We supply rehabilitation clinics that teach people who have lost both legs above the knee to walk again. Fitting them takes too many visits, and their legs must change with them as they train.

Please design a pair of above-knee prosthetic legs with battery-powered, computer-controlled knees.

1. Volume: 1,000 pairs a year.
2. The wearer weighs up to 125 kg. Either leg must carry all of it alone (1,250 N), on the heel or on the ball of the foot.
3. The knee must bend by at least 110°, and be able to resist bending with 100 N m anywhere in those 110°.
4. If the battery runs low or the supply fails, the knee must warn the wearer and must not give way.
5. Fitting takes one visit. Stumps measure 430 to 470 mm round, taken 150 mm above their end. The wearer adjusts the girth by hand while wearing the leg; the clinic adjusts the socket's length by at least 60 mm.
6. The legs must accept the clinics' modular parts: 30 mm tube, four M6 screws on a 36 mm square under the socket, and pyramid couplings with M8 set screws. Alignment of at least 6° each way is needed at the socket, below the knee and at the ankle, and free setting of toe-out.
7. The knee axis may lie at most 500 mm above the floor in a size 43 trainer. To fit under trousers, knee and shin together may be at most 80 mm wide and 95 mm deep when the wearer stands.
8. The pair weighs at most 9 kg, with liners and trainers.
9. One charge lasts 30 hours. Charging takes at most 10 hours, with no cover to open and no bare contacts. Protection is IP22.
10. Works cost: at most €6,000 a pair.

The designer's answer:

**What one leg has to carry**

The hardest case is the whole wearer on the ball of one foot. The ball lies 150 mm ahead of the tube, so everything near the ankle sees up to 1,250 N × 0.150 m = 188 N m. Seen from the shin, the ground's push leans back toward the hip as the heel rises. At the knee I take a lever of 106 mm, which gives 133 N m. The second case is the bending knee, with 100 N m as far as 110°.

**A knee that brakes and does not drive**

A motor on the joint would help on stairs, but one 170 mm step costs 1,250 × 0.17 = 213 J. A 3.7 V, 1,800 mAh cell holds 24 kJ, about 110 steps without any losses, and the brief wants 30 hours. A motor and a larger battery also have to fit into 80 mm of width. A friction brake at a 28 mm radius needs 100/0.028 = 3.6 kN of friction, and an actuator to match.

I choose a hydraulic damper. The hip does the work, the oil resists, and the motors turn only two small valves. The price is that the legs cannot lift their wearer.

**The damper and its lever**

The rod's eye sits 21 mm behind and 17 mm above the knee axis; the lower pivot is 190 mm below it. The lever is 19 mm on the straight knee, so 100 N m is 5.3 kN. On a 25 mm bore that is 107 bar. At 110° the lever has shrunk to 10.4 mm and the pressure is 195 bar. A relief valve for 200 bar would leave only 5 in hand, and its setting can vary by that much, so this one opens at 220. The stroke is 45 mm.

The 10 mm rod displaces 3.5 ml, which a spring-loaded plunger of 22 mm takes up by moving 9 mm. A coil spring under the piston pushes the shin forward with 41 to 97 N. The seals drag with an estimated 30 N, so 41 − 30 = 11 N are left near the straight knee. That is too little: a shin that stops short of straight can make the wearer fall. The spring must be made stronger before release; swing tests have to show by how much, and it must still fit the bore. The model still has the weaker one.

The cylinder is milled from 7075 with its valve block in one piece, so no joint between them has to hold 220 bar.

On the piston, 220 bar are 10.8 kN. That makes 104 MPa round the cylinder's bore, 138 in the rod, 215 in the piston under the rod's shoulder and 73 in the head's lugs under their pin. In the frame's fork it adds 10,800/244 = 44 MPa of pull beside the lower pin. 7075 yields above 450. The two 8 mm pins bend with up to 980 MPa, so they are hardened to yield at 1,300.

**Two valves and 0.04 N m**

One valve meters bending, the other straightening. Each is a hollow 5 mm core in a hardened sleeve with two opposite ports, so the oil does not push the core sideways. A 10 mm gearmotor gives 0.9 mN m × 64 × 0.73 = 0.04 N m. I allow 0.02 N m for the core's seal; its drag under full pressure is to be tested. At 950°/s the 110° range takes 0.12 s. The seal's friction and the gearing hold a setting without current.

**Stops that spare the damper**

The straight knee rests on a hardened 10 mm pin in an arc slot of the head, 19 mm from the axis: first on rubber, then on metal. 133 N m makes 7 kN there. Even the full 188 N m would make 9.9 kN. Spread evenly over the middle 23 mm of the head, that bends the pin with about 860 MPa, which is why it is hardened. A full bend ends at 124° on an acetal block.

The head turns on a 12 mm shaft in two needle bearings, which share up to (9.9 + 1.25)/2 = 5.6 kN each. They have no cage, which puts more rollers into 10 mm of length.

The frame is milled from 7075. Its fork is weakest near the foot: two arms 5.4 mm thick and 29 mm deep, with 188,000/1,514 = 124 MPa before any notch effect, and about the same through the lower pin's hole. Die-cast aluminium yields near 150 MPa and would leave no margin. A carbon frame would be lighter, but hand lay-up of 2,000 a year works against the cost aim.

**A socket without a plaster cast**

A laminated socket is cast for each wearer and cannot shrink with the stump. The cost aim and the single visit decide for moulded parts in one size. A glass-filled nylon cup carries two 7075 struts, and each strut carries one nylon wrap. Seven holes at 14 mm, used as neighbouring pairs, give six lengths over 70 mm.

Two hand dials wind cords that draw the wraps together by 30 mm in front and 35 behind. Such an open socket holds no vacuum, so the liner locks in by a pin.

If each strut takes half of 133 N m edgewise, its 26 × 3 mm section with a 7 mm hole sees 200 MPa. Aluminium nut plates spread that over the nylon.

**From knee to shoe**

Height is short, so the knee ends directly in a pyramid. Foot 131, adapters and a 47 mm tube 93, and shin 221 make 445 mm. The tube of 30 × 2 mm sees 188,000/1,155 = 163 MPa. The pyramids are tempered stainless steel: their neck, 14 mm square, sees about 400 MPa against a yield of 600. The one on the knee's head is held from below by an M10 bolt. A low-head bolt would clamp with 32 kN and keep the seat shut to an estimated 170 N m: enough for 133, not for 188. A full head allows 40 kN, for 170 × 40/32 = 213 N m. It is 4 mm taller, so its seat lies higher above the shaft, and the pyramid has a 5 mm base to keep its length of thread. The foot is a bought carbon spring for 125 kg, since its tooling would not pay at this volume.

**Cell, boards and leads**

Cell and main board lie in a box open only below, whose well is sunk between the frame's cheeks. Leads leave the board by seven plugs: cell, charging coil with lamp, angle board, strain gauges, oil thermistor and two motors. None crosses the knee axis, because a magnet in the shaft's end is read from the cheek. The damper's leads are held near its lower pivot, where it moves least. Charging is inductive, through a dish in the calf.

**What the volume allows**

Plastics are injection-moulded, apart from small acetal pieces cut from sheet or bar; deep walls have draft. Cup, front plate and latches are the same on both legs, which saves tools. Bumpers, spacers and cell pads are die-cut. Metals that carry the wearer or the oil are milled, turned or laser-cut from wrought stock; the frame's inner corners take a cutter's radius of 5.2 mm. Motors, bearings, seals, relief and check valves, dials and liners are bought.

**Assembly and service**

The damper is built, filled under vacuum and tested on the bench. It is pinned to the head, both go into the frame, and shaft, stop pin and lower pin follow from the side. Then come boards, cell, guard and covers. The socket is built separately, and set screws join socket, knee, tube and foot. Two screws at each latch free a strut with its wrap; the foot's cover pulls off for inspection.

**Check against the brief**

1. Volume: met by the processes chosen.
2. 125 kg: to be tested. The stresses above lie below yield, but fatigue is open, and so are stress and creep in the nylon cup; all three must be worked out before release. The head's bolted seat stays shut to an estimated 213 N m, enough for the full 188. Only the foot is bought with a standard's test; the rest has none yet.
3. Bend: met, 124°. Resistance: to be tested. The calculated 195 bar at 110° leaves 25 bar in hand below the relief valve's 220. Beyond 110° the resistance then fades, to 33 N m at the stop.
4. Supply failure: not met yet. A sounder on the board warns. A capacitor holds 0.4 J, and a full valve turn at 0.02 N m takes 0.04 J at the core, before the motor's losses. But the controller turns the valve only to its stance setting, 78°, where the metering notches leave about 0.2 mm² open: 100 N m would then bend the knee at over 100° a second. That is giving way, so after a failure the valve must be turned on past 96°, where the notches shut, and this must then be tested.
5. Length: met, 70 mm. Girth: about 475 mm inside the slack liner at the shortest length, less 65 mm. At the longest, a narrower part of the wraps lies at the measured height: 66 mm less, and 44 more because the sloping struts spread them, leave about 450. That misses the largest stumps, so the wraps must be made wider lower down, and then tested on wearers. One visit: to be tested; nothing has to be cast or made for the wearer.
6. Interfaces: met, with a 30 mm tube, four M6 screws on a 36 mm square, and M8 set screws on the pyramids. Alignment: met, 7° at all three places; toe-out turns freely in the tube clamp.
7. Size: met, 445 mm high, 72 mm wide and 83 mm deep.
8. Mass: met by estimate, 8.0 kg.
9. Running time: to be tested; 30 hours allow 60 mA on average, of which the electronics take 38. Charging: met as to covers and contacts; the time, 1,800/250 = 7.2 hours plus the final taper, is to be tested. IP22: to be tested; these legs are not for bathing.
10. Cost: not shown; parts, assembly and bench tests have yet to be costed against the €6,000. The stock socket, shared mouldings, metal frame and bought foot serve it.

Long descents heat the oil. The knee warns at 70 °C, and at 85 °C it stays in high resistance until it has cooled.

design.py (build123d, millimetres) builds the pieces and their assembly, and ends with product, the parts list, where each made piece names the folder of its shop programs. Its other words: bodies: what moves as one, the first standing still; joins: how the copies of a body hold; joints: a tree, each at 0 in the pose drawn; stops: copies that meet at the end of a range; loops: pins that close a linkage; springs: their two ends; cables: drawn only; order: each copy with the way it comes from, and how far; show: about six seconds of the product at work; stands: false if it is held, hung or bolted down; mounted: what a wall, door or bench holds; part_of: the larger machine; yearly: how many are made in a year; spec: the ratings, loads, sizes and flows of such a product; drives: what moves each axis; tolerances: datums, sizes and fits that matter, by piece. Part 1 of 5:

FILE: design.py
"""A pair of modular above-knee prostheses: laced sockets, hydraulic knees with two motor-set valves, short pylons and spring feet.

Every link is drawn upright, with -y forward. Handed pieces are drawn for the left leg, whose outer side is +x.
"""
import math
from functools import cache

from build123d import *


# ---------------------------------------------------------------- stance
RIGHT_FOOT_AT, RIGHT_FOOT_TURN = (-100, -30, 0), (0, 0, -8)  # turn: pitch, roll, toe-out
LEFT_FOOT_AT, LEFT_FOOT_TURN = (123, 58, 88), (25, -3, 3)
RIGHT_KNEE_BEND, LEFT_KNEE_BEND = 0, 50
RIGHT_ANKLE_SET, LEFT_ANKLE_SET = (4, -1), (4, -1)  # alignment: forward, sideways
RIGHT_SOCKET_SET, LEFT_SOCKET_SET = (0, -0.5), (0, 5.5)
KNEE_OUT = 5  # each knee is turned outward against its foot, at the tube clamp
KNEE_RANGE, ALIGN_RANGE, VALVE_RANGE = 124, 7, 110

# ---------------------------------------------------------------- modular pyramid adapters, 30 mm tube system
DOME_R, DOME_D, DOME_CENTRE = 25, 38, -15.5
PYRAMID_D, PYRAMID_TOP, PYRAMID_NECK, FLANK = 22, 18, 13, 14
ROOT_R, FLANK_END, PYRAMID_BASE = 3.1, 9.5, 4  # the solid neck swings by 245 MPa on a steady 200, at 188 N m
PILOT_D, PILOT_L, HEAD_PILOT_L, PILOT_ROOM = 15, 4.5, 3.7, 0.6
BOLT_D, BOLT_HOLE_D, BOLT_CORE_D, BOLT_TAPPED, BOLT_DRILLED = 10, 11, 8.5, 4.5, 6.8  # M10 of class 10.9 at 65 N m: 40 kN keep the seat shut to 210 N m
WASHER_BORE, WASHER_D, WASHER_T = 10.5, 18, 1.6  # ISO 7092
DOWEL_D, DOWEL_AT, DOWEL_L, DOWEL_IN, DOWEL_ROOM, DOWEL_PRESS = 4, 11, 8, 3, 0.6, 0.02
HEAD_DOWEL_AT, HEAD_DOWEL_IN = (8.5, -8.5), 2.4
HEAD_PYRAMID_BASE, HEAD_BOLT_SEAT, HEAD_BOLT_WAY_D = 5, 17.8, 18.5  # the same M10 with a full head, which just clears the shaft; a low head would allow only 32 kN
RING_D, RING_BORE, RING_TOP, SEAT_D = 43, 26, 18, 34
POCKET_W, POCKET_R, POCKET_TOP = 27, 8.5, 19.5  # room for the pyramid to tilt; its flats leave 8 mm of thread
RING_TAPER, RING_TAPER_L = 3, 4.5  # passes between the cheeks of the bent knee
SET_SCREW_D, SET_SCREW_L, SET_SCREW_Z = 8, 14, 13.5
PLATE_W, PLATE_R, PLATE_T, PLATE_TOP = 52, 8, 5, 23
PLATE_WAIST, PLATE_WAIST_R = 2.5, 35  # passes the damper in a full bend at any alignment
FOUR_HOLE, SCALLOP_D = 36, 15.5  # four-hole socket pattern: M6 on a 36 mm square
TUBE_D, TUBE_WALL, TUBE_L = 30, 2, 47
ANKLE_D, ANKLE_TAPER, ANKLE_RING_TOP, ANKLE_SCREW_L = 38, 1, 19, 12  # steel, so that a ring no wider than its dome holds the set screws
ANKLE_SHOULDER, ANKLE_SPIGOT_L, ANKLE_BORE, ANKLE_ROOT, TUBE_MOUTH = 23, 36, 19, 1.5, 1  # 135 MPa in the spigot
CLAMP_D, CLAMP_END, CLAMP_STOP, WAIST_L = 33, 53, 23, 6.5
LUG_W, LUG_L, LUG_REACH, LUG_FILLET = 17, 14, 26.5, 3.5
CLAMP_SCREW_AT, CLAMP_SEAT, SLIT_W, SLIT_L = (21, 46), 8, 2.5, 22
EDGE = 0.5  # lead-in chamfers

# ---------------------------------------------------------------- knee head and shin frame, from the knee axis
HEAD_R, HEAD_W, HEAD_TOP, HEAD_ROUND = 28, 39, 26, 4
HEAD_STEP, HEAD_TAIL_R, HEAD_CORNER, HEAD_LUGS_W = 14.5, 43, 5.2, 31
EYE_SLOT_W, EYE_SLOT_FLOOR, ROD_SLOT_FLOOR, ROD_SLOT_TOP = 12.4, 11, 7.5, -16
UPPER_PIVOT, LOWER_PIVOT = (21, 17), (-2, -190)  # y, z
HEAD_SCREW_D, HEAD_SCREW_L, HEAD_SCREW_DIP = 5, 20, 25
STOP_PIN_D, STOP_PIN_L, STOP_PIN_R, STOP_PIN_DIP, STOP_SLOT_W = 10, 50, 19, 55, 10.6  # the extension stop; dips are degrees down from the front
BUMPER_T, BUMPER_ARC, BUMPER_LIP, BUMPER_GIVE, STOP_GIVE = 8, 21, 3.5, 1.5, 0.5  # degrees that bumpers and bending stop give before the pin meets metal
SHAFT_D, SHAFT_L, SHAFT_FLAT, SHAFT_FLAT_L = 12, 60, 5.3, 8
MAGNET_D, MAGNET_T, MAGNET_CUP_D, MAGNET_CUP_L = 6, 2.5, 8, 3.5  # magnetised across its diameter
BEARING_D, BEARING_L = 16, 10  # HN1210 needle bearing
THRUST_D, THRUST_BORE, THRUST_T, THRUST_SUNK, THRUST_PLAY = 25, 19.2, 2, 1, 0.2
V_RING_BORE, V_RING_D, V_RING_L, V_RING_ROOM = 11.4, 18, 4.5, 19  # V-ring VA-12
PIN_D, BUSH_D, BUSH_L, CLIP_GROOVE_D, CLIP_T, PIN_END = 8, 10, 12, 6, 0.7, 1.8  # DIN 6799 clips
CHEEK_R, CHEEK_IN, CHEEK_OUT, BOSS_R = 20, 20.6, 26, 13.5
BOSS_OUT = CHEEK_IN + BEARING_L
FRAME_BACK, FRAME_END, FRAME_FLOOR, FRAME_WAIST = 14.5, -217, -208, -155
FORK_IN, FORK_OUT, FORK_TOP = 14.2, 20, -179
BASE_IN, BASE_HALF, BASE_TOP = 13.5, 17, -199  # under the damper the fork keeps its thickness down to the root
BRIDGE_BACK, BRIDGE_TOP, BRIDGE_END = -13.5, -26, -46
WINDOW_AT, WINDOW_L, WINDOW_W = (-3, -103), 68, 15
STOP_W, STOP_T, STOP_H, STOP_SCREW, STOP_SCREW_SUNK = 32, 5, 13, (10, -36.5), 1.2
COVER_SCREW_AT, SHELL_SCREW_AT = (6, -33), (1, -53)
CARRIER_SCREW_Y, CARRIER_SCREW_Z, CARRIER_SCREW_SUNK = -6, (-56, -151), 0.5  # from the side, near the line along which the cheeks do not stretch

# rows of a sculpted body: z, x from, x to, y front, y back, fullness in front, fullness behind, y of the widest line
SHELL = [  # it widens all the way up, and so leaves its mould
    (-221, -25, 25, -25, 24, 2.3, 2.3, 0),
    (-205, -26.5, 26.5, -27, 27, 2.4, 2.8, 0),
    (-190, -27.8, 27.8, -29.2, 29.5, 2.5, 3.2, 0),
    (-160, -30.8, 30.8, -34.5, 34.5, 2.8, 3.1, 0),
    (-130, -32.3, 32.3, -35.3, 39.5, 2.9, 2.8, 0),
    (-100, -33, 33, -35.7, 44, 2.9, 2.7, 0),
    (-72, -33.4, 33.4, -36.1, 46, 2.9, 2.7, 0),
    (-30, -34, 34, -36.7, 47, 2.9, 2.9, 0),
]
SHELL_WALL, SHELL_TOP, SHELL_RELIEF, SEAM = 2, -42, 1.6, 0.3
SHELL_HORN = [(15, -42), (16, -34, 2), (21, -34, 3), (22, -51, 10), (31, -63, 30), (50, -91)]  # y, z: it rises behind the cheeks, and falls away to clear the socket in a deep bend
SCOOP = [(-18, -38), (18, -38), (9, -99, 7), (-9, -99, 7)]  # x, z
SCOOP_R, SCOOP_FLOOR, SCOOP_LEAN, SCOOP_T = 60, -31, 3, 1.8  # 5 mm deep under the pad, and running out at its tip
SOUND_SLOT_L, SOUND_SLOT_W, SOUND_SLOT_AT = 8, 1.5, (6, -47)  # x, z
CHEVRON = [(-35, -149, -1.6, 3), (-25, -216, 1.45, 0.5)]  # its peak and its wings, each a pair of bevels: y and z where they meet, and how they rise outward and forward
COWL_R, COWL_TOP, COWL_END, COWL_LEAN, COWL_PIVOT, COWL_COLLAR, COWL_WALL = 33, 7, -41, 4, -20, 8, 2.2
INSERT_D, INSERT_HOLE_L, INSERT_BOSS_D, HEAD_PLAY = 4, 9, 8, 0.4
SHIELD = [(47, 6), (38, -6), (31, -16), (32, -23), (22, -29.5), (0, -32)]  # degrees from the front, z
SHIELD_T, PAD_T, SHIELD_RIM, BOND = 1, 2, 2.5, 0.1
COVER = [  # a cheek cover swells over the pivot and draws in to the knee's waist. Rows: z, x of its crown, y front, y back, fullness
    (19.9, 27.5, -2.5, 2.5, 2.2),
    (18.5, 30.8, -7.6, 7.6, 2.4),
    (15, 33.3, -13.2, 13.2, 2.8),
    (8, 35.1, -18.3, 18.3, 3.2),
    (0, 35.5, -19.9, 19.9, 3.4),
    (-12, 34.9, -19.9, 18.2, 3),
    (-24, 33.4, -19.9, 16, 2.7),
    (-33, 31.2, -19.9, 14.6, 2.8),
    (-43, 33.8, -19.9, 14.5, 4),
]
COVER_ROOT, COVER_WALL, COVER_BOSS_R, COVER_BOSS_OUT, COVER_SCREW_SEAT, COVER_POST_D = 24.5, 1.3, 9, 36, 30.8, 7

# ---------------------------------------------------------------- damper, from its lower pivot
BORE, ROD_D, BARREL_D, BARREL_TOP, CHAMBER_FLOOR, SPRING_SEAT_D, SPRING_SEAT_L = 25, 10, 31, 143.5, 46.5, 24, 2.5
SKIRT_D, SKIRT_END, SKIRT_BORE, SKIRT_HOLE_D = 28, -7.5, 25, 10.5
RESERVE_BORE, RESERVE_STOP, RESERVE_NECK_D, RESERVE_TOP = 22, 38, 18, 42.5  # the plunger stops short of the ports
BLOCK_END, BLOCK_TOP, BLOCK_R, VALVE_AT = 32, 78, 7.5, (12, 18.8)
RIB_W, RIB_BACK, RIB_TOP, RIB_FILLET, RIB_CHAMFER, GALLERY_D = 9, 24.8, 134.3, 6.2, 2.3, 5
PORT_D, PLUG_L = 25.4 / 8, 25.4 / 8  # the cross drillings take 1/8 inch expansion plugs
LOW_PORT, VALVE_PORT, TOP_PORT = 40.5, 54.5, 127.2
CHECK_D, CHECK_L, CHECK_THREAD_L, FILL_L, BLEED_D, BLEED_L = 8, 6.5, 3.5, 6, 6, 5.5  # all with a pitch of 1
RELIEF_D, RELIEF_L, RELIEF_FLANGE_D, RELIEF_FLANGE_T = 10, 18, 12, 1.5  # pitch 1
PURGE_D, PURGE_CORE_D, PURGE_L, PURGE_TAPPED, PURGE_DRILLED, PURGE_AT = 4, 3.5, 4, 5, 10, (8.5, 48.5)  # the lower bleed screw, pitch 0.5; along the block's side, z
OIL_SENSOR, OIL_SENSOR_AT = (5, 10, 1.2), (7, 58)  # width, length, thickness; along the block's other side, z
GLAND_D, GLAND_THREAD, GLAND_THREAD_L, GLAND_L, GLAND_FLANGE, GLAND_PIN_AT, GLAND_BORE = 29.5, 27, 7, 15, 2, 10, 10.2
GUIDE_D, GUIDE_L, WIPER_D, WIPER_L = 12, 8, 14, 3
SEAL_CORD, SEAL_GROOVE_W, SEAL_DEPTH, BACK_UP_W = 2, 2.65, 1.7, 1  # a back-up ring lies on the gland seal's dry side
SLIPPER_T, SLIPPER_W, SLIPPER_CORD, SLIPPER_GROOVE_W, SLIPPER_DEPTH, BAND_T, BAND_GAP = 0.8, 2.4, 1.8, 2.5, 2.35, 1.5, 2  # PTFE rings, each pressed by an O-ring, and the piston's wear band
PISTON_D, PISTON_L, PISTON_CLEAR, PISTON_SEAL, PISTON_BAND = 24.7, 8.5, 2, -4.3, -7.8  # the grooves start so far from its top
PISTON_HUB_D, PISTON_HUB_L, PISTON_HOLLOW_D, PISTON_HOLLOW_L = 19.4, 24, 14, 19  # the hub keeps the spring off the bore
STUD_D, STUD_L, STUD_RELIEF = 6, 11, (4.7, 2)
SPANNER_D, SPANNER_DEEP, PISTON_PIN_AT = 3, 3, 7.5  # holes for a pin spanner
EYE_R, EYE_W, EYE_NECK = 8.5, 12, 14
PLUNGER_TOP, PLUNGER_L, PLUNGER_POCKET_D, PLUNGER_POCKET_L = 35, 13, 16, 11.5  # in a full bend 2 ml of room are left: the oil may reach 110 C
CAP_TOP, CAP_EDGE, CAP_SPIGOT_D, CAP_SPIGOT_L, CAP_MOUTH_D, VENT_D, VENT_AT = 7.5, 0.2, 11.5, 3, 12, 2.5, 9.2
ASSIST_WIRE, ASSIST_D, ASSIST_COILS, ASSIST_FREE = 1.8, 23.5, 8.5, 105  # 41 N on the straight knee, 97 N in a full bend, 5.7 mm short of solid; the seals drag with 30
RESERVE_WIRE, RESERVE_D, RESERVE_COILS, RESERVE_FREE = 1.4, 15.4, 5, 37  # 0.8 to 1.5 bar on the oil; the plunger meets the cap before it is solid
SLEEVE_D, SLEEVE_SEAT, SLEEVE_HEAD_D, SLEEVE_HEAD_L, SLEEVE_FLOOR = 8, 66.5, 10, 11.3, 38
SLEEVE_TIGHT = 0.03  # ground h5 for a seat H6; chilled in liquid nitrogen, it drops into the block at 150 C, and this fit alone seals it
ORIFICE_D, DRAIN_D, BELT_W, BELT_DEPTH, HOME_PIN_D, HOME_PIN_L, HOME_PIN_AT = 2.2, 3, 3, 0.6, 1.5, 6, 3.3
CORE_D, CORE_END, CORE_BORE, CORE_COLLAR_D, CORE_COLLAR_L, CORE_SEAL_AT = 5, 46.5, 3, 6.8, 2, 62.5
NOTCH_W, NOTCH_R, NOTCH_CENTRE, NOTCH_ARC, NOTCH_SAW_D = 0.5, 2.3, (-0.45, -0.45), (-10, -60), 10  # the floor of a metering notch is an arc off the core's centre
TONGUE_W, TONGUE_L, TONGUE_PLAY, TONGUE_LEAD, COUPLER_D, COUPLER_L, COUPLER_LEAD = 2, 2, 0.02, 0.4, 6.5, 5.6, 0.3
MOTOR_D, MOTOR_L, NOSE_D, NOSE_L, NOSE_PITCH, NOSE_PILOT_D, NOSE_PILOT_L, MOTOR_SHAFT_D = 10, 38, 8, 3, 0.75, 7.1, 2.6, 3
MOTOR_FLATS, MOTOR_FLATS_AT, MOTOR_FLATS_L = 9, 7, 6
FLANGE_T, FLANGE_R, FLANGE_EAR_R, FLANGE_REACH, FLANGE_TURN, FLANGE_SCREW_D, FLANGE_HOLE_D, FLANGE_DRILLED = 3, 6.3, 2.8, 8.5, 22, 2.5, 2.7, 7.5
RUNNING, PRESS, EXPANDED = 0.05, 0.03, 0.08  # on diameter; a plug slides in, and is then expanded by its pin

# ---------------------------------------------------------------- electrics, from the knee axis
CARRIER_T, CARRIER_TOP, CARRIER_END, CARRIER_W, CARRIER_END_W, CARRIER_WAIST = 1.3, -45.5, -157, 52, 47, (-131, -145)
WELL_W, WELL_TOP, WELL_WALL, WELL_STEP, WELL_FLOOR = 35, -50, 1.2, -112, -18.3  # cell and board lie sunk between the cheeks
GUARD_W, GUARD_FRONT, GUARD_T, GUARD_WALL, GUARD_ROUND, GUARD_CORNER = 39, -28.3, 2, 1.5, 1.5, 3.1
EAR_W, EAR_BACK, EAR_OUT, EAR_PLAY = 8, -2.5, 20.55, 0.2  # the guard's four ears lie against the insides of the cheeks
CELL_W, CELL_L, CELL_T, CELL_Y, CELL_Z = 34, 60, 8, -17.5, -80.5
CELL_PAD_W, CELL_PAD_L, CELL_PAD_T = 34, 62, 1.2  # the guard squeezes it by a third
BOARD_W, BOARD_L, BOARD_T, BOARD_Z, BOARD_Y, BOARD_HOLES = 34, 42, 1, -143, -20.8, (27, 16)
SENSOR_R, SENSOR_T, SENSOR_TAB_W, SENSOR_TAB_END, SENSOR_SCREW_AT = 14, 0.8, 12, -24, 11.2
TOP_PLUGS, BOTTOM_PLUGS = (11.5, 0, -11.5), (11.5, -11.5)  # x of the sockets: bending valve, cell, straightening valve; angle sensor over gauges, coil over oil sensor
GAUGE, GAUGE_Y = (7, 12, 0.6), (-15.2, 9.5)  # width, length, thickness with its coat; on the chords at the middle of the window
BOARD_HOLE_D, SENSOR_HOLE_D = 2.4, 2.2
COIL_D, COIL_BORE, COIL_T, COIL_PLAY = 26, 10.4, 1, 0.4
COIL_SEAT_T, COIL_SEAT_W, COIL_BRIDGE_W, COIL_BRIDGE_L, COIL_BRIDGE_AT, COIL_BRIDGE_T = 3, 39, 33, 11, -2.5, 1.8
DOCK_AT, DOCK_LEAN, DOCK_D, DOCK_FLARE, DOCK_RIM, DOCK_FLOOR = (28.5, -184), 11, 30, 15, 1.5, 1.2  # y, z of the dish in the calf that takes a 29.5 mm magnetic charging puck
DOCK_MAGNET_D, DOCK_MAGNET_T, LAMP_D, LAMP_AT, LAMP_FLANGE = 10, 3, 3, (12, 16.5), 1
LEAD_EYE_D, LEAD_EYE_MOUTH, LEAD_EYE_AT, COIL_LEAD_Z = 3, 1.2, (12.5, -170), -176.5

# ---------------------------------------------------------------- socket, from the top of its adapter
WRAP = [  # straight along the struts; it bells out under the groin and curves in over the hip
    (40, -60, 60, -91, 29, 2.1, 2.1, -31),
    (190, -84, 84, -94, 68, 2.1, 2.1, -13),
    (215, -88, 88, -94.5, 74.5, 2.1, 2.1, -10),
    (240, -94, 90.5, -95, 80, 2.1, 2.1, -7.5),
    (270, -100, 89.5, -95, 83, 2.1, 2.1, -6),
    (330, -103, 80, -94, 82, 2.1, 2.1, -6),
]
CUP = [
    (0, -25, 25, -36, 25, 3.5, 4, -5),
    (6, -31, 31, -56, 26, 3, 3.5, -14),
    (14, -37, 37, -71, 27.5, 2.6, 3, -23),
    (24, -47, 47, -82, 29.5, 2.4, 2.6, -28),
    (34, -57, 57, -89, 31.5, 2.2, 2.3, -30),
    (48, -63, 63, -92, 34.5, 2.1, 2.1, -30),
    (70, -65, 65, -93.5, 38, 2.1, 2.1, -28),
]
LINER_END = [(30, -16, 16, -49, -17, 2, 2, -33), (34, -31, 31, -65, 0, 2, 2, -33), (44, -47, 47, -78, 19, 2.1, 2.1, -31), (58, -56, 56, -83, 29, 2.1, 2.1, -29),
             (76, -61.5, 61.5, -83.7, 34.2, 2.1, 2.1, -26.7), (90, -64, 64, -84, 38, 2.1, 2.1, -25)]
LINER_END_T = 8
WRAP_WALL, WRAP_TUCK, LINER_WALL, LINER_PLAY, LINER_CUFF = 3, 4, 3, 0.6, 10  # the outer wrap's front tucks under the inner wrap; the liner's cuff pads the brim
BRIM = [(-130, 230), (-60, 240, 150), (30, 282, 150), (130, 294)]  # x, z
INNER_HEM, OUTER_HEM = [(-200, 58), (-56, 69, 60), (60, 90)], [(5, 84), (48, 70, 60), (130, 63)]  # x, z: the window rises to a point under the stay
INNER_EDGE, INNER_TURN = (19, -89), -66  # x and y where the inner wrap ends under the stay, and the way that its middle looks
CUP_RIM = [(-130, 52), (-80, 55, 60), (-52, 67, 30), (70, 67)]  # y, z
CUP_WALL, CUP_BLOCK_W, CUP_BLOCK_H, CUP_FLOOR, CUP_FLOOR_T, CUP_BOSS_D = 4, 53, 34, 7, 4, 15
CUP_RELIEF = [(-26, 80), (-13, 22, 9), (13, 22, 9), (26, 80)]  # x, z: open under the front plate, which gives way to the end of the thigh bone
FRONT_PLATE = [(23, 0), (38, 42, 25), (54, 55, 8), (56, 68, 3), (34, 57, 50)]  # x, z of one half, from the foot to the wing
FRONT_PLATE_T, FRONT_PLATE_BACK, PLATE_RIVETS, PLATE_GRIP, RIVET_LAND = 2.2, -53, [(13, 27), (29, 28), (38, 27)], 7, 0.4  # z, degrees from the front
RIVET_D, RIVET_HOLE_D, RIVET_HEAD_D, RIVET_H = 3, 3.2, 5.25, 1.8
LATCH_W, LATCH_T, LATCH_TOP, LATCH_TAIL, LATCH_BEND, LATCH_SUNK, LATCH_HOLE_D = 29, 3, -1, 19, 28, 1, 5.5
LATCH_TAB, LATCH_RIB, LATCH_RIB_PITCH = (22, 3.5, 3), (19, 2.4, 1.6), 5  # length, width, height
FLOOR_SLEEVE_D, PLATE_HOLE_D = 11, 6.6  # steel sleeves take the plate screws' pull past the nylon floor
ANCHOR_T, ANCHOR_RIM, ANCHOR_FRONT, ANCHOR_HOLE_D, ANCHOR_PLAY = 8, 5.5, -44, 22, 0.3
LOCK_Y, LOCK_D, LOCK_H, LOCK_SCREW_AT = -33, 38, 15, 13
LINER_PIN_D, LINER_PIN_L, LINER_PIN_WAY_D = 6.5, 28, 8  # the pin passes through lock, anchor and cup
BUTTON_Z, BUTTON_D, BUTTON_STEM_D, BUTTON_OUT, BUTTON_TRAVEL = 23, 12, 5, 61, 3  # sunk in the cup's back, where the other leg cannot press it
STRUT_W, STRUT_T, STRUT_R, STRUT_Z, STRUT_STAND, STRUT_PLAY = 26, 3, 8, 103, 1.6, 0.3
STRUT_TOP, STRUT_KNEE, STRUT_FOOT_L, STRUT_BEND, STRUT_BEND_R = 73, -38, 36, 10, 18  # its foot is bent in, and lies flush in the cup
STRUT_PITCH, STRUT_HOLES, STRUT_FIRST_HOLE, FOOT_FIRST_HOLE, STRUT_HOLE_D = 14, 7, -21, -27, 7  # a wrap is screwed to any two neighbours: six lengths over 70 mm
STRUT_SCREW_D, NUT_RIB_W, NUT_SPIGOT_L, NUT_LEAD = 5, 12, 2.7, 0.3  # a nut plate's rib passes through the wall, and its two spigots fit the strut's holes
WRAP_PLATE_T, CUP_PLATE_T, NUT_PLATE_EDGE = 2, 3, 1.5  # both are chamfered toward the liner, down to this edge
WRAP_PLATE_W, WRAP_PLATE_END, WRAP_PLATE_TOP, WRAP_PLATE_RIVETS = 24, -29, 67, (41, 51, 61)  # along the strut
BED_RIM, BED_SLOPE = 4, 20  # the plate lies flush in a swell of the wrap's inside
CUP_PLATE = [(20, -34, 4), (20, -16, 4), (5, -4.5, 5)]  # x, y of one half, on a strut's foot
PEG_D, PEG_L, PEG_X, PEG_Y = 7, 2.5, 16, (-18, -30)  # blind holes in the cup for that plate's four pegs
LAND_W, LAND_L, LAND_T, CUP_LAND_W, CUP_LAND_T = 16, 32, 5, 50, 4.5  # the flats that a strut is screwed to
STAY_X, STAY_W, STAY_T, STAY_Z, STITCH_PITCH, STITCHES, STITCH_MIDDLE, STITCH = 16, 24, 2.5, (81, 266), 17, 8, 150, (7, 2)
STRAP_END, STRAP_Z, STRAP_W, STRAP_EYE_AT = 60, 248, 22, 54
TONGUE = [(-50, 72, 6), (20, 72, 6), (20, 272, 8), (-70, 234, 8)]  # x, z: it covers the gap of 40 mm between the wraps' rear edges
TONGUE_WAYS, TONGUE_EYES = (125, 195), [(13, 88), (13, 250)]  # z; x, z
STAY_RIVETS, TONGUE_RIVETS, PANEL_RIVETS, RAIL_RIVET = (99, 167, 245), [(-44, 92), (-51, 158), (-58, 222)], (186, 214), 185  # z; x, z
CORD_D, CORD_WAY_W, CORD_WAY_R, CORD_GROOVE, CORD_EYE_D = 1, 2, 7, 1.4, 3
# rows of a saddle round a strut: along the strut, half width, height over the wrap in the middle and at the edge
RAIL = [(-45, 31, 6.4, 1.8), (15, 31, 6.2, 1.8), (68, 31, 6, 1.8), (100, 31, 2.2, 1.6)]
PANEL = [(-45, 29, 6.6, 0.4), (15, 33, 6, 0.6), (68, 37, 5.6, 0.8), (100, 39, 3.4, 1.2), (135, 42, 3, 1.4)]
SADDLE_END, RAIL_TOP, RAIL_W, RAIL_NOSE_R, RAIL_WAYS = 68, 195, 54, 22, (96, 141)
RAIL_RIBS, RAIL_RIB_PITCH, RAIL_RIB, RAIL_RIB_MIDDLE = 11, 9, (11, 4, 1.8), 19  # length, width, height
PANEL_TOP, PANEL_W, PANEL_TOP_W, PANEL_STEP, PANEL_STEP_H = 226, 50, 72, 202, 1.5
DIALS = [(209, 59), (264, 68)]  # z, degrees outward from the front
DIAL_D, DIAL_H, REEL_D, REEL_H, DIAL_GRIPS = 40, 8, 35, 5.5, 24
REEL_LAND, REEL_SCREW_AT = 0.4, 13
DRAFT, SHUT_OFF = 1.5, 3  # degrees: on a moulded wall, and where steel shuts on steel

# ---------------------------------------------------------------- foot and trainer, from the floor under the pylon
ANKLE_TOP = 131
SPRING_W, SPRING_TIP, SPRING_BACK, SPRING_LAND, SPRING_NOSE = 42, -20, 44, -56, -104
SPRING_SEAT_T, SPRING_T, SPRING_ARM_T, HEEL_GAP, HEEL_GAP_AT = 13, 9.5, 7.5, 14, 20  # it tapers with the moment
SPRING_TOP_R, SPRING_R, SPRING_THROAT_R, SPRING_ARM_R = 25, 34, 18, 80
BLADE_T, BLADE_TOP, BLADE_HEEL, BLADE_HEEL_W, BLADE_TOE_W = 5.5, 36.5, 52, 42, 54
BLADE_KNEE, BLADE_DROP, BLADE_DROP_L, BLADE_TOE_L, BLADE_R = -106, 9, 28, 25, 50
BLADE_SCREWS, BLADE_SCREW_H, TOE_SLOT_W, TOE_SLOT_END = (-72, -92), 3.3, 6, 10
SPACER_W, SPACER_L, SPACER_T, SPACERS_AT = 36, 14, 4, (0, 16)  # the spring sits down on them in a hard landing
NUT_D, NUT_FLANGE_D, NUT_H, NUT_KEY = 6, 14, 6, 10
ANKLE = [  # the ankle spring's edges are rounded off to this, and the sock is stretched over it
    (33, -23, 23, -108, 46, 5, 5, 0),
    (50, -23, 23, -104, 46, 4, 5, 0),
    (62, -23, 23, -68, 46, 3, 4.4, 0),
    (77, -23, 23, -34, 46, 2.4, 3.8, 0),
    (100, -23, 23, -23.5, 45.5, 2.2, 3.2, 0),
    (112, -22.5, 22.5, -22, 42.5, 2.1, 2.9, 0),
    (122, -22, 22, -21.5, 34.5, 2.1, 2.5, 0),
    (127.5, -21, 21, -21, 26, 2, 2.2, 0),
    (131, -19, 19, -19, 19, 2, 2, 0),
]
FOOT = [
    (16, -35, 35, -186, 59, 2.2, 3.1, -122),
    (26, -40, 40, -194, 65, 2.2, 3.1, -121),
    (34, -39.5, 39.5, -187, 66, 2.2, 3.1, -110),
    (42, -36.5, 36.5, -157, 66, 2.2, 3, -76),
    (53, -34.5, 34.5, -126, 64, 2.1, 2.8, -40),
    (68, -32, 32, -96, 62, 2, 2.7, -12),
    (86, -30, 30, -70, 59, 2, 2.6, 4),
    (104, -29, 29, -49, 59, 2, 2.5, 9),
    (128, -27.5, 27.5, -35, 66, 2, 2.5, 12),
]
FOOT_TOP, BIG_TOE = 98, 0.4
INSOLE = [(-230, 20), (-140, 17.5, 300), (-10, 25, 300), (100, 25)]  # y, z
UPPER = [
    (10, -42, 42, -199, 71, 2.2, 3.1, -122),
    (20, -44, 44, -203, 72, 2.2, 3.1, -122),
    (28, -44, 44, -201, 72, 2.2, 3.1, -120),
    (37, -42, 42, -190, 71, 2.2, 3.1, -108),
    (45, -39.5, 39.5, -163, 70, 2.2, 3, -76),
    (56, -38, 38, -130, 68, 2.1, 2.8, -40),
    (70, -35.5, 35.5, -101, 66, 2, 2.7, -12),
    (88, -33.5, 33.5, -74, 63, 2, 2.6, 4),
    (106, -32.5, 32.5, -53, 64, 2, 2.5, 9),
    (126, -31, 31, -40, 70, 2, 2.5, 12),
]
SOLE = [
    (-2, -40, 40, -192, 71, 2.2, 3.4, -122),
    (5, -46, 46, -202, 78, 2.2, 3.6, -122),
    (15, -48, 48, -208, 80, 2.2, 3.6, -122),
    (24, -47.5, 47.5, -206, 78, 2.2, 3.5, -122),
    (40, -44, 44, -198, 74, 2.2, 3.3, -110),
]
TREAD = [(-235, 23), (-155, 0, 150), (-85, 0, 80), (-40, 8, 80), (5, 0, 80), (60, 0, 40), (95, 13)]
SHANK_AT, SHANK_R, SHANK_H, SHANK_FLARE = (31, -38), 110, 22, 17  # x, y: the sole draws in under the arch
WELT = [(-235, 30), (-192, 22, 20), (-175, 17, 40), (-120, 16, 200), (0, 31, 200), (95, 33)]
TOE_CAP = [(-235, 38), (-140, 39, 60), (-95, 40, 25), (-80, 14)]
COLLAR = [(-70, 119), (-38, 118, 12), (-12, 97, 30), (22, 76, 16), (42, 93, 30), (50, 106, 8), (90, 106)]
INSTEP_ARCH = [(-40, 88), (-20, 115, 22), (20, 115, 22), (40, 88)]  # x, z
HEEL_COUNTER = [(-12, 20), (26, 62, 40), (95, 72), (95, 20)]  # y, z
TOE_BUMPER = [(-27, 6), (-17, 29, 6), (9, 29, 6), (19, 6)]  # x, z
LACING = [(-23, 135), (-21, 56, 12), (21, 56, 12), (23, 135)]  # x, z
EYELETS, TAB_W, TAB_T, TAB_Z = (60, 69, 78, 88, 98), 18, 7, (74, 117)
SIDE_RIBS_AT, SIDE_RIB_L, SIDE_RIB_W, SIDE_RIB_PITCH, SIDE_RIBS, SIDE_RIB_LEAN = (-122, 28), 18, 3.5, 8, 6, 35  # y, z of their middle
SOCK_T, SOCK_PLAY = 1.2, 0.2

# ---------------------------------------------------------------- worked out from the sizes
def sin(degrees):
    return math.sin(math.radians(degrees))


def cos(degrees):
    return math.cos(math.radians(degrees))


def tan(degrees):
    return math.tan(math.radians(degrees))


def dome_z(d):
    """Height of the adapter dome at a diameter."""
    return DOME_CENTRE + math.sqrt(DOME_R**2 - d**2 / 4)


def upper_pivot(bend):
    """The rod's eye in the shin, y and z, at a bend of the knee."""
    y, z = UPPER_PIVOT
    return y * cos(bend) + z * sin(bend), z * cos(bend) - y * sin(bend)


def on_stop_circle(dip):
    """y and z on the circle that the stop pin runs along in the head."""
    return -STOP_PIN_R * cos(dip), -STOP_PIN_R * sin(dip)


def damper_length(bend):
    return math.dist(upper_pivot(bend), LOWER_PIVOT)


def damper_lean(bend):
    y, z = upper_pivot(bend)
    return math.degrees(math.atan2(y - LOWER_PIVOT[0], z - LOWER_PIVOT[1]))


RING_END, NECK_Z = dome_z(SEAT_D), dome_z(PYRAMID_D)
FLANK_AT = PYRAMID_NECK / 2 + (SET_SCREW_Z - NECK_Z) * tan(FLANK)
ROOT_AT = (PYRAMID_NECK / 2 + (FLANK_END - NECK_Z) * tan(FLANK) + ROOT_R * cos(FLANK), FLANK_END - ROOT_R * sin(FLANK))
SHIN_END, SPRING_TOP = FRAME_END - PYRAMID_BASE, ANKLE_TOP - PYRAMID_BASE
STOP_FACE = BRIDGE_BACK + STOP_T
STOP_PIN_AT = on_stop_circle(STOP_PIN_DIP)
PISTON_TOP = BARREL_TOP - GLAND_L - PISTON_CLEAR
ROD_L = round(damper_length(0) - EYE_NECK - PISTON_TOP, 1)
STROKE = damper_length(0) - (math.hypot(*LOWER_PIVOT) - math.hypot(*UPPER_PIVOT))
SWELL = (ROD_D / RESERVE_BORE) ** 2  # the plunger's travel for each millimetre of the rod's
SLEEVE_TOP, MOTOR_SEAT = SLEEVE_SEAT + SLEEVE_HEAD_L, BLOCK_TOP + FLANGE_T
BLOCK_SIDE = math.degrees(math.atan2(VALVE_AT[1], VALVE_AT[0]) - math.acos((BARREL_D / 2 - BLOCK_R) / math.hypot(*VALVE_AT)))  # where its flat side looks
FLANGES = [Pos(side * VALVE_AT[0], VALVE_AT[1], BLOCK_TOP) * Rot(0, 0, side * FLANGE_TURN - 90) for side in (1, -1)]
VALVE_TURNS = (math.degrees(math.atan2(-VALVE_AT[1], -VALVE_AT[0])), 0)  # where the ports of the bending and the straightening valve look
VALVES = [Pos(side * VALVE_AT[0], VALVE_AT[1]) * Rot(0, 0, turn) for side, turn in zip((1, -1), VALVE_TURNS)]
CROSS_DRILLINGS = [  # mouth, direction, depth
    *[((VALVES[0] * Pos(-BLOCK_R, 0, z)).position, Plane(VALVES[0]).x_dir, 21) for z in (LOW_PORT, VALVE_PORT)],
    *[((VALVES[1] * Pos(-BLOCK_R, 0, z)).position, Plane(VALVES[1]).x_dir, BLOCK_R + VALVE_AT[0]) for z in (LOW_PORT, VALVE_PORT)],
    (Vector(0, VALVE_AT[1] + BLOCK_R, LOW_PORT), Vector(0, -1, 0), 18),
    (Vector(0, RIB_BACK, TOP_PORT), Vector(0, -1, 0), 13.5),
]
FOUR_HOLES = [(i * FOUR_HOLE / 2, j * FOUR_HOLE / 2) for i in (1, -1) for j in (1, -1)]
COWL_AXIS = Pos(0, 0, COWL_PIVOT) * Rot(COWL_LEAN, 0, 0) * Pos(0, 0, -COWL_PIVOT)
HEAD_SCREW = Plane((0, 0, 0), x_dir=(1, 0, 0), z_dir=(0, -cos(HEAD_SCREW_DIP), -sin(HEAD_SCREW_DIP)))
SET_SCREW_AXES = [Rot(0, 0, turn) * Pos(FLANK_AT, 0, SET_SCREW_Z) * Rot(0, 90 + FLANK, 0) for turn in (0, 90, 180, 270)]  # z points outward
UP = (Align.CENTER, Align.CENTER, Align.MIN)
DOWN = (Align.CENTER, Align.CENTER, Align.MAX)
FRONT = Plane.XZ  # sketches in x and z
SIDE = Plane.YZ  # sketches in y and z


# ---------------------------------------------------------------- sketches
class Arc(tuple):
    """A point (u, v, radius) of an outline that is reached along an arc: anticlockwise if the radius is positive."""


def outline(points, plane=Plane.XY):
    """A closed sketch through points (u, v); a third number rounds that corner."""
    with BuildSketch(plane) as sketch:
        with BuildLine():
            for a, b in zip(points, [*points[1:], points[0]]):
                if isinstance(b, Arc):
                    RadiusArc(a[:2], b[:2], -b[2])
                else:
                    Line(a[:2], b[:2])
        make_face()
        for corner in points:
            if len(corner) == 3 and not isinstance(corner, Arc):
                fillet(sketch.vertices().sort_by_distance((*corner[:2], 0))[0], corner[2])
    return sketch.sketch


def beyond(line, far, plane):
    """All that lies above or below a line, as far as the height given."""
    return outline([*line, (line[-1][0], far), (line[0][0], far)], plane)


def half_section(points):
    """The outline (radius, z) of a turned piece."""
    return outline(points, FRONT)


def drilled(d, depth):
    """A blind hole with the drill's point, from z = 0 downward."""
    with BuildPart() as hole:
        revolve(half_section([(0, 0), (0, -depth - d / 2 / tan(59)), (d / 2, -depth), (d / 2, 0)]), Axis.Z)
    return hole.part


def facing(at, way):
    """A place whose z points the given way."""
    return Location(Plane(at, z_dir=way))


# ---------------------------------------------------------------- sculpted bodies
def even(rows, count=22):
    """Rows at even steps, on curves that pass through the given ones without overshooting."""
    steps = [math.hypot(b[0] - a[0], max(abs(v - u) for u, v in zip(a[1:5], b[1:5]))) for a, b in zip(rows, rows[1:])]
    rates = [[(v - u) / h for u, v in zip(a, b)] for a, b, h in zip(rows, rows[1:], steps)]
    slopes = [rates[0], *([2 * p * q / (p + q) if p * q > 0 else 0 for p, q in zip(a, b)] for a, b in zip(rates, rates[1:])), rates[-1]]
    out = []
    for i in range(count):
        s, k = i * sum(steps) / (count - 1), 0
        while k < len(steps) - 1 and s > steps[k]:
            s, k = s - steps[k], k + 1
        t, h = s / steps[k], steps[k]
        out.append([(1 + 2 * t) * (1 - t) ** 2 * a + t * (1 - t) ** 2 * h * p + t * t * (3 - 2 * t) * b + t * t * (t - 1) * h * q
                    for a, b, p, q in zip(rows[k], rows[k + 1], slopes[k], slopes[k + 1])])
    return out


def grown(rows, out):
    """The rows of a surface that lies so much further out."""
    near = [(rows[max(k - 1, 0)], rows[min(k + 1, len(rows) - 1)]) for k in range(len(rows))]
    return [(row[0], *(row[i] + out * (-1) ** i * math.hypot(1, (b[i] - a[i]) / (b[0] - a[0])) for i in range(1, 5)), *row[5:])
            for row, (a, b) in zip(rows, near)]


def on_row(row, angle, big_toe=0):
    """The point of a row at an angle from the front toward +x."""
    z, x0, x1, y0, y1, front, back, widest = row
    s, c = sin(angle), cos(angle)
    power = front - big_toe * s if c > 0 else back
    reach = (abs(s) ** power + abs(c) ** power) ** (-1 / power)
    return Vector((x0 + x1) / 2 + (x1 - x0) / 2 * reach * s, widest - c * reach * (widest - y0 if c > 0 else y1 - widest), z)


RING_ANGLES = [185 + 10 * k for k in range(36)]


def ring(points):
    return Wire([Edge.make_spline(list(points), periodic=True, parameters=list(range(len(points) + 1)))])


def body(rows, out=0, big_toe=0, past=0):
    """A smooth solid along z through the rows, grown by out; past lengthens both ends, for a room that is open there."""
    rows = [list(row) for row in grown(even(rows), out)]
    rows[0][0] -= past
    rows[-1][0] += past
    return Solid.make_loft([ring([on_row(row, a, big_toe) for a in RING_ANGLES]) for row in rows])


def spot(rows, z, angle, out=0, big_toe=0):
    """A point on a sculpted body."""
    rows = grown(even(rows), out)
    a, b = next((a, b) for a, b in zip(rows, rows[1:]) if b[0] >= z)
    t = (z - a[0]) / (b[0] - a[0])
    return on_row([u + (v - u) * t for u, v in zip(a, b)], angle, big_toe)


def wall(rows, z, angle, out=0, big_toe=0):
    """The plane that touches a sculpted body there: y runs up its wall and z outward."""
    along = (spot(rows, z + 3, angle, 0, big_toe) - spot(rows, z - 3, angle, 0, big_toe)).normalized()
    normal = (spot(rows, z, angle + 3, 0, big_toe) - spot(rows, z, angle - 3, 0, big_toe)).cross(along).normalized()
    return Plane(spot(rows, z, angle, 0, big_toe) + normal * out, x_dir=along.cross(normal), z_dir=normal)


def other_hand(left):
    with BuildPart() as right:
        add(left)
        mirror(about=Plane.YZ, mode=Mode.REPLACE)
    return right.part


def onto(rows, at, out=0):
    """The point of a sculpted body that lies level with a point, and the same way from its middle."""
    left, right, front, back = (spot(rows, at.Z, angle, out) for angle in (-90, 90, 0, 180))
    deep = left.Y - front.Y if at.Y < left.Y else back.Y - left.Y
    return spot(rows, at.Z, math.degrees(math.atan2((2 * at.X - left.X - right.X) / (right.X - left.X), (left.Y - at.Y) / deep)), out)


def dropped(rows, at, way, out=0):
    """Where a line from a point near a sculpted body meets it."""
    at, way = Vector(at), Vector(way)
    for _ in range(8):
        at += way * (onto(rows, at, out) - at).dot(way)
    return at


def square_to(rows, at, out=0):
    """The place on a sculpted body at a point of it, with z outward."""
    up, aside = Vector(0, 0, 2), Vector(0, 0, 2).cross((onto(rows, at, 1) - at).normalized())
    normal = (onto(rows, at + aside) - onto(rows, at - aside)).cross(onto(rows, at + up) - onto(rows, at - up)).normalized()
    return facing(at + normal * out, normal)


def on_front(x, z, out=0):
    return dropped(WRAP, (x, WRAP[0][3], z), (0, 1, 0), out)


def on_back(x, z, out=0):
    return dropped(WRAP, (x, spot(WRAP, z, 180).Y, z), (0, 1, 0), out)


OUTER_WRAP = [(z, x0, x1, y0 + WRAP_TUCK, *rest) for z, x0, x1, y0, *rest in WRAP]
INNER_SEAM = Plane(INNER_EDGE, x_dir=(0, 0, 1), z_dir=(sin(INNER_TURN), -cos(INNER_TURN), 0))
STRUT_SEATS = [wall(WRAP, STRUT_Z, angle, STRUT_STAND) for angle in (90, -90)]  # outer, inner
STRUT_FOOT = Pos(0, STRUT_KNEE) * Rot(STRUT_BEND, 0, 0)
FOOT_SEATS = [Plane(Location(seat) * STRUT_FOOT) for seat in STRUT_SEATS]
STRUT_HOLE_AT, FOOT_HOLE_AT = ([first + k * STRUT_PITCH for k in range(count)] for first, count in ((STRUT_FIRST_HOLE, STRUT_HOLES), (FOOT_FIRST_HOLE, 2)))
WRAP_SCREWS = [Location(seat) * Pos(0, y) for seat in STRUT_SEATS for y in STRUT_HOLE_AT[:2]]  # at the shortest length
CUP_SCREWS = [Location(seat) * Pos(0, y) for seat in FOOT_SEATS for y in FOOT_HOLE_AT]
DIAL_SEATS = [wall(OUTER_WRAP, z, angle, REEL_LAND) for z, angle in DIALS]
REEL_SCREWS = [Location(seat) * facing((0, k * REEL_SCREW_AT, -REEL_LAND - WRAP_WALL), (0, 0, -1)) for seat in DIAL_SEATS for k in (1, -1)]

STITCH_AT = [STITCH_MIDDLE + (k - (STITCHES - 1) / 2) * STITCH_PITCH for k in range(STITCHES)]
PLATE_RIVET_SEATS = [Location(wall(CUP, z, k * angle, FRONT_PLATE_T + RIVET_LAND)) for k in (1, -1) for z, angle in PLATE_RIVETS]
WRAP_GRIP = WRAP_WALL + STAY_T
NUT_PLATE_RIVETS = [Pos(0, y, WRAP_GRIP - LAND_T - WRAP_PLATE_T) for y in WRAP_PLATE_RIVETS]
WRAP_RIVETS = {
    "stay": [square_to(WRAP, on_front(STAY_X - STAY_W / 4, z), STAY_T) for z in STAY_RIVETS],
    "tongue": [square_to(WRAP, on_back(*at), STAY_T) for at in TONGUE_RIVETS],
    "panel": [Location(wall(WRAP, z, -90, STAY_T)) for z in PANEL_RIVETS],
    "rail": [Location(wall(WRAP, RAIL_RIVET, 90, STAY_T))],
    "outer plate": [Location(STRUT_SEATS[0]) * place for place in NUT_PLATE_RIVETS],
    "inner plate": [Location(STRUT_SEATS[1]) * place for place in NUT_PLATE_RIVETS],
}
PEGS = [(k * PEG_X, y) for k in (1, -1) for y in PEG_Y]
PEG_HOLES = [Location(seat) * facing((*at, -CUP_LAND_T), (0, 0, -1)) for seat in FOOT_SEATS for at in PEGS]
BUTTON_SEAT = facing((0, LOCK_Y + BUTTON_OUT, BUTTON_Z), (0, 1, 0))
LOCK_SCREWS = [(k * LOCK_SCREW_AT, LOCK_Y) for k in (1, -1)]


# ---------------------------------------------------------------- socket
# The cup carries two struts, and each strut one wrap. Nothing else joins them: the wraps overlap in front, a tongue covers their gap behind, and the dials'
# cords draw them together on both sides, by 30 mm in front and 35 behind, an eighth of the girth. The struts spring with them.
# At both ends a strut is screwed to a nut plate, metal to metal, and the plate spreads its moment over the nylon.
def moulding(form, room):
    """A moulded piece: its outer form, less the room that the mould's core takes."""
    with BuildPart() as piece:
        add(form)
        add(room, mode=Mode.SUBTRACT)
    return piece.part


def rivet_hole():
    """Through a wrap and what lies on it, countersunk from both sides."""
    r, head, cone = RIVET_HOLE_D / 2, RIVET_HEAD_D / 2 + EDGE, (RIVET_HEAD_D - RIVET_HOLE_D) / 2
    with BuildPart() as hole:
        revolve(outline([(0, 4), (0, -WRAP_GRIP - EDGE), (head, -WRAP_GRIP - EDGE), (r, cone - WRAP_GRIP), (r, -cone), (head, EDGE), (head + 1, 4)], SIDE), Axis.Z)
    return hole.part


def rib_outline(first_hole, play=0):
    """A nut plate's rib, under two holes of a strut; with play, its slot in the wall."""
    with BuildSketch() as rib:
        with Locations((0, first_hole + STRUT_PITCH / 2)):
            SlotCenterToCenter(STRUT_PITCH, NUT_RIB_W + 2 * play, rotation=90)
    return rib.sketch


def cup_form():
    with BuildPart() as form:
        add(body(CUP))
        with BuildSketch():
            RectangleRounded(CUP_BLOCK_W, CUP_BLOCK_W, PLATE_R)
        extrude(amount=CUP_BLOCK_H, taper=-DRAFT)
        for seat in FOOT_SEATS:  # channels for the struts' feet
            with BuildSketch(seat):
                Rectangle(STRUT_W + STRUT_PLAY, 3 * STRUT_FOOT_L)
            extrude(amount=8, taper=-25, mode=Mode.SUBTRACT)
    return form.part


def cup_room():
    pocket = FOUR_HOLE + 2 * (ANCHOR_RIM + ANCHOR_PLAY)
    with BuildPart() as room:
        add(body(CUP, -CUP_WALL))
        split(bisect_by=Plane.XY.offset(CUP_FLOOR + EDGE))
        for seat in FOOT_SEATS:  # flats behind the channels, for the nut plates
            with BuildSketch(seat.offset(-CUP_LAND_T)):
                Rectangle(CUP_LAND_W, 3 * STRUT_FOOT_L)
            extrude(amount=8, taper=-60, mode=Mode.SUBTRACT)
        with Locations(*[seat * Pos(0, 0, -PLATE_GRIP) for seat in PLATE_RIVET_SEATS]):  # flats that the rivets are closed on
            Cone(RIVET_D, 3 * RIVET_D, 2, align=UP, mode=Mode.SUBTRACT)
        extrude(anchor_outline(ANCHOR_PLAY).moved(Pos(0, 0, CUP_FLOOR)), 2 * CUP_BLOCK_H, dir=(0, 0, 1), taper=-DRAFT)
        with BuildSketch(Plane.XY.offset(CUP_FLOOR)):  # the floor is cored out between the sleeves
            with Locations((0, pocket / 2 - EDGE)):
                RectangleRounded(pocket - 2 * EDGE, pocket / 2 - LOCK_Y + 1, 2 * ANCHOR_RIM, align=(Align.CENTER, Align.MAX))
            with Locations(*FOUR_HOLES):
                Circle(CUP_BOSS_D / 2, mode=Mode.SUBTRACT)
        extrude(amount=CUP_FLOOR_T - CUP_FLOOR)
        with Locations(*[(*at, -1) for at in FOUR_HOLES]):
            Cylinder(FLOOR_SLEEVE_D / 2 + BOND, CUP_FLOOR + 1, align=UP)
        with Locations((0, LOCK_Y, -1)):
            Cylinder(LINER_PIN_WAY_D / 2, CUP_FLOOR + 1, align=UP)
        extrude(outline(CUP_RELIEF, FRONT.offset(60)), 70, dir=(0, -1, 0))
        extrude(beyond(CUP_RIM, 120, SIDE), 100, both=True)
    return room.part


def make_cup():
    with BuildPart() as cup:
        add(moulding(cup_form(), cup_room()))
        for seat in FOOT_SEATS:
            extrude(seat * rib_outline(FOOT_FIRST_HOLE, BOND), 2 * CUP_LAND_T, both=True, mode=Mode.SUBTRACT)
        with Locations(*PEG_HOLES):
            add(drilled(PEG_D, PEG_L), mode=Mode.SUBTRACT)
        with Locations(*PLATE_RIVET_SEATS):
            Hole(RIVET_HOLE_D / 2, PLATE_GRIP + 1)
        with Locations(BUTTON_SEAT):
            Hole(BUTTON_D / 2 + EDGE, 2 * CUP_WALL)
    return cup.part


def front_plate_form():
    with BuildPart() as form:
        add(body(CUP, FRONT_PLATE_T))
        edge = outline([*FRONT_PLATE, *[(-x, *rest) for x, *rest in reversed(FRONT_PLATE)]], FRONT.offset(40))
        extrude(edge, 60, dir=(0, -1, 0), taper=DRAFT, mode=Mode.INTERSECT)
        with Locations(*PLATE_RIVET_SEATS):
            Cone(2 * RIVET_D, RIVET_D, 1.5, align=DOWN)
    return form.part


def front_plate_room():
    with BuildPart() as room:
        add(body(CUP, BOND))
        with Locations(facing((0, FRONT_PLATE_BACK, 0), (0, 1, 0))):
            Box(200, 200, 100, align=UP)
    return room.part


def make_front_plate():
    with BuildPart() as plate:
        add(moulding(front_plate_form(), front_plate_room()))
        with Locations(*PLATE_RIVET_SEATS):
            Hole(RIVET_HOLE_D / 2, PLATE_GRIP)
    return plate.part


LATCH_KNEE = -STRUT_FOOT_L - EDGE
LATCH_TAIL_SEAT = Plane(Pos(0, LATCH_KNEE) * Rot(LATCH_BEND, 0, 0))


def under_latch(up=0):
    """All that lies under a latch's flat and its tail, or under a face so much higher."""
    knee, far = LATCH_KNEE - up * tan(LATCH_BEND / 2), 2 * LATCH_TAIL
    with BuildPart() as under:
        extrude(beyond([(knee - far, up - far * tan(LATCH_BEND)), (knee, up, 1 + 2 * up), (far, up)], -far, SIDE), far, both=True)
    return under.part


def side_latch_form():
    end, half = LATCH_KNEE - LATCH_TAIL, LATCH_W / 2
    right = [(half - 3, end, 5), (half, LATCH_KNEE, 20), (half, LATCH_TOP, 4)]
    with BuildPart() as form:
        extrude(outline([*right, *[(-x, *rest) for x, *rest in reversed(right)]], Plane.XY.offset(-12)), 20, taper=DRAFT)
        add(under_latch(LATCH_T), mode=Mode.INTERSECT)
        with BuildSketch(Plane.XY.offset(LATCH_T)):
            with Locations((0, LATCH_TOP - LATCH_TAB[1])):
                SlotOverall(*LATCH_TAB[:2])
        extrude(amount=LATCH_TAB[2], taper=8)
        with BuildSketch(LATCH_TAIL_SEAT.offset(LATCH_T - EDGE)):
            with Locations((0, -LATCH_TAIL / 2)):
                with GridLocations(0, LATCH_RIB_PITCH, 1, 3):
                    SlotOverall(*LATCH_RIB[:2])
        extrude(amount=LATCH_RIB[2] + EDGE, dir=(0, 0, 1))
        with Locations(*[(0, y, LATCH_T) for y in FOOT_HOLE_AT]):
            CounterBoreHole(LATCH_HOLE_D / 2, LATCH_HOLE_D, LATCH_SUNK)
    return form.part


def make_side_latch():
    """It shuts a strut's foot into its channel in the cup; with its two screws out, strut and wrap come off."""
    return moulding(side_latch_form(), under_latch())


def anchor_outline(play=0):
    half, nose = FOUR_HOLE / 2 + ANCHOR_RIM + play, ANCHOR_FRONT - play
    return outline([(half, half, ANCHOR_RIM), (-half, half, ANCHOR_RIM), (-half, nose, 12), (half, nose, 12)])


def make_anchor():
    with BuildPart() as anchor:
        extrude(anchor_outline(), ANCHOR_T)
        with Locations(*FOUR_HOLES):
            Hole(3)
        with Locations((0, 0)):
            Hole(ANCHOR_HOLE_D / 2)
        with Locations((0, LOCK_Y)):
            Hole(LINER_PIN_WAY_D / 2)
        with Locations(*[facing((*at, 0), (0, 0, -1)) for at in LOCK_SCREWS]):
            CounterSinkHole(2.25, 4.5, counter_sink_angle=90)
    return anchor.part


def make_floor_sleeve():
    with BuildPart() as sleeve:
        Cylinder(FLOOR_SLEEVE_D / 2, CUP_FLOOR, align=UP)
        Hole(PLATE_HOLE_D / 2)
    return sleeve.part


def brim_line(up):
    return [(x, z + up, *r) for x, z, *r in BRIM]


def land(seat):
    """The flat under a strut's two screws, with flanks at 45 degrees."""
    with BuildPart() as part:
        with BuildSketch(seat):
            with Locations((0, STRUT_FIRST_HOLE + STRUT_PITCH / 2)):
                SlotOverall(LAND_L, LAND_W, rotation=90)
        extrude(amount=-LAND_T, taper=-45)
    return part.part


def wrap_plate_outline(out=0):
    with BuildSketch() as plate:
        with Locations((0, (WRAP_PLATE_END + WRAP_PLATE_TOP) / 2)):
            RectangleRounded(WRAP_PLATE_W + 2 * out, WRAP_PLATE_TOP - WRAP_PLATE_END + 2 * out, STRUT_R + out)
    return plate.sketch


def plate_bed(seat, inward=0):
    """The swell on a wrap's inside round its nut plate, or a face so much further in."""
    with BuildPart() as bed:
        extrude(seat.offset(-LAND_T - WRAP_PLATE_T - inward) * wrap_plate_outline(BED_RIM), 2 * WRAP_PLATE_T, taper=BED_SLOPE - 90)
    return bed.part


def wrap_room(rows, seat, hem):
    with BuildPart() as room:
        add(body(rows, -WRAP_WALL))
        add(plate_bed(seat), mode=Mode.SUBTRACT)
        extrude(seat.offset(-LAND_T) * wrap_plate_outline(STRUT_PLAY), -2 * WRAP_PLATE_T, taper=-45)
        extrude(beyond(hem, 0, FRONT), 200, both=True)
    return room.part


def inner_wrap_form():
    with BuildPart() as form:
        add(body(WRAP))
        add(land(STRUT_SEATS[1]))
        extrude(beyond(BRIM, 400, FRONT), 130, both=True, mode=Mode.SUBTRACT)
    return form.part


def inner_wrap_room():
    with BuildPart() as room:
        add(wrap_room(WRAP, STRUT_SEATS[1], INNER_HEM))
        with Locations(INNER_SEAM):
            Box(800, 600, 200, align=DOWN)
    return room.part


@cache
def make_left_inner_wrap():
    with BuildPart() as wrap:
        add(moulding(inner_wrap_form(), inner_wrap_room()))
        extrude(STRUT_SEATS[1] * rib_outline(STRUT_FIRST_HOLE, BOND), 2 * LAND_T, both=True, mode=Mode.SUBTRACT)
        with Locations(*WRAP_RIVETS["stay"], *WRAP_RIVETS["tongue"], *WRAP_RIVETS["panel"], *WRAP_RIVETS["inner plate"]):
            add(rivet_hole(), mode=Mode.SUBTRACT)
    return wrap.part


def make_right_inner_wrap():
    return other_hand(make_left_inner_wrap())


def outer_wrap_form():
    with BuildPart() as form:
        add(body(OUTER_WRAP))
        add(land(STRUT_SEATS[0]))
        for seat in DIAL_SEATS:  # flats under the reels
            with BuildSketch(seat):
                SlotOverall(REEL_D, LAND_W, rotation=90)
            extrude(amount=-2, taper=-50)
    return form.part


def outer_wrap_room():
    with BuildPart() as room:
        add(wrap_room(OUTER_WRAP, STRUT_SEATS[0], OUTER_HEM))
        extrude(beyond(BRIM, 400, FRONT), 130, both=True)
        with Locations(SIDE.offset(OUTER_HEM[0][0])):
            Box(300, 900, 200, align=DOWN)
    return room.part


@cache
def make_left_outer_wrap():
    with BuildPart() as wrap:
        add(moulding(outer_wrap_form(), outer_wrap_room()))
        extrude(STRUT_SEATS[0] * rib_outline(STRUT_FIRST_HOLE, BOND), 2 * LAND_T, both=True, mode=Mode.SUBTRACT)
        with Locations(*WRAP_RIVETS["rail"], *WRAP_RIVETS["outer plate"]):
            add(rivet_hole(), mode=Mode.SUBTRACT)
        with Locations(*[place * Pos(0, 0, EDGE) for place in REEL_SCREWS]):
            CounterSinkHole(1.7, 3.4 + EDGE, 2 * WRAP_WALL, counter_sink_angle=90)
    return wrap.part


def make_right_outer_wrap():
    return other_hand(make_left_outer_wrap())


def saddle(rows, seat, stations, up=0):
    """A swell along a strut: as high as its face beside it, and running out into the wrap."""
    sections = []
    for y, half, crown, edge in stations:
        a, top, b = (seat.to_local_coords(dropped(rows, seat.from_local_coords((x, y, 0)), seat.z_dir)) + (0, 0, high + up) for x, high in ((-half, edge), (0, crown), (half, edge)))
        corners = [b, b - Vector(0, 0, 10), a - Vector(0, 0, 10), a]
        sections.append(seat * Wire([Edge.make_three_point_arc(a, top, b), *map(Edge.make_line, corners, corners[1:])]))
    return Solid.make_loft(sections)


def beside_strut(z, aside):
    """y and z so far behind a strut's middle."""
    return spot(WRAP, z, 90).Y + aside, z


def saddle_reach(side, width, top_width, top, corner):
    with BuildPart() as reach:
        edge = [(*beside_strut(z, aside), r) for z, aside, r in ((SADDLE_END, -width / 2, 3), (SADDLE_END, width / 2, 3), (top, top_width / 2, corner), (top, -top_width / 2, corner))]
        extrude(outline(edge, SIDE.offset(side * 50)), 55, dir=(side, 0, 0), taper=1)
    return reach.part
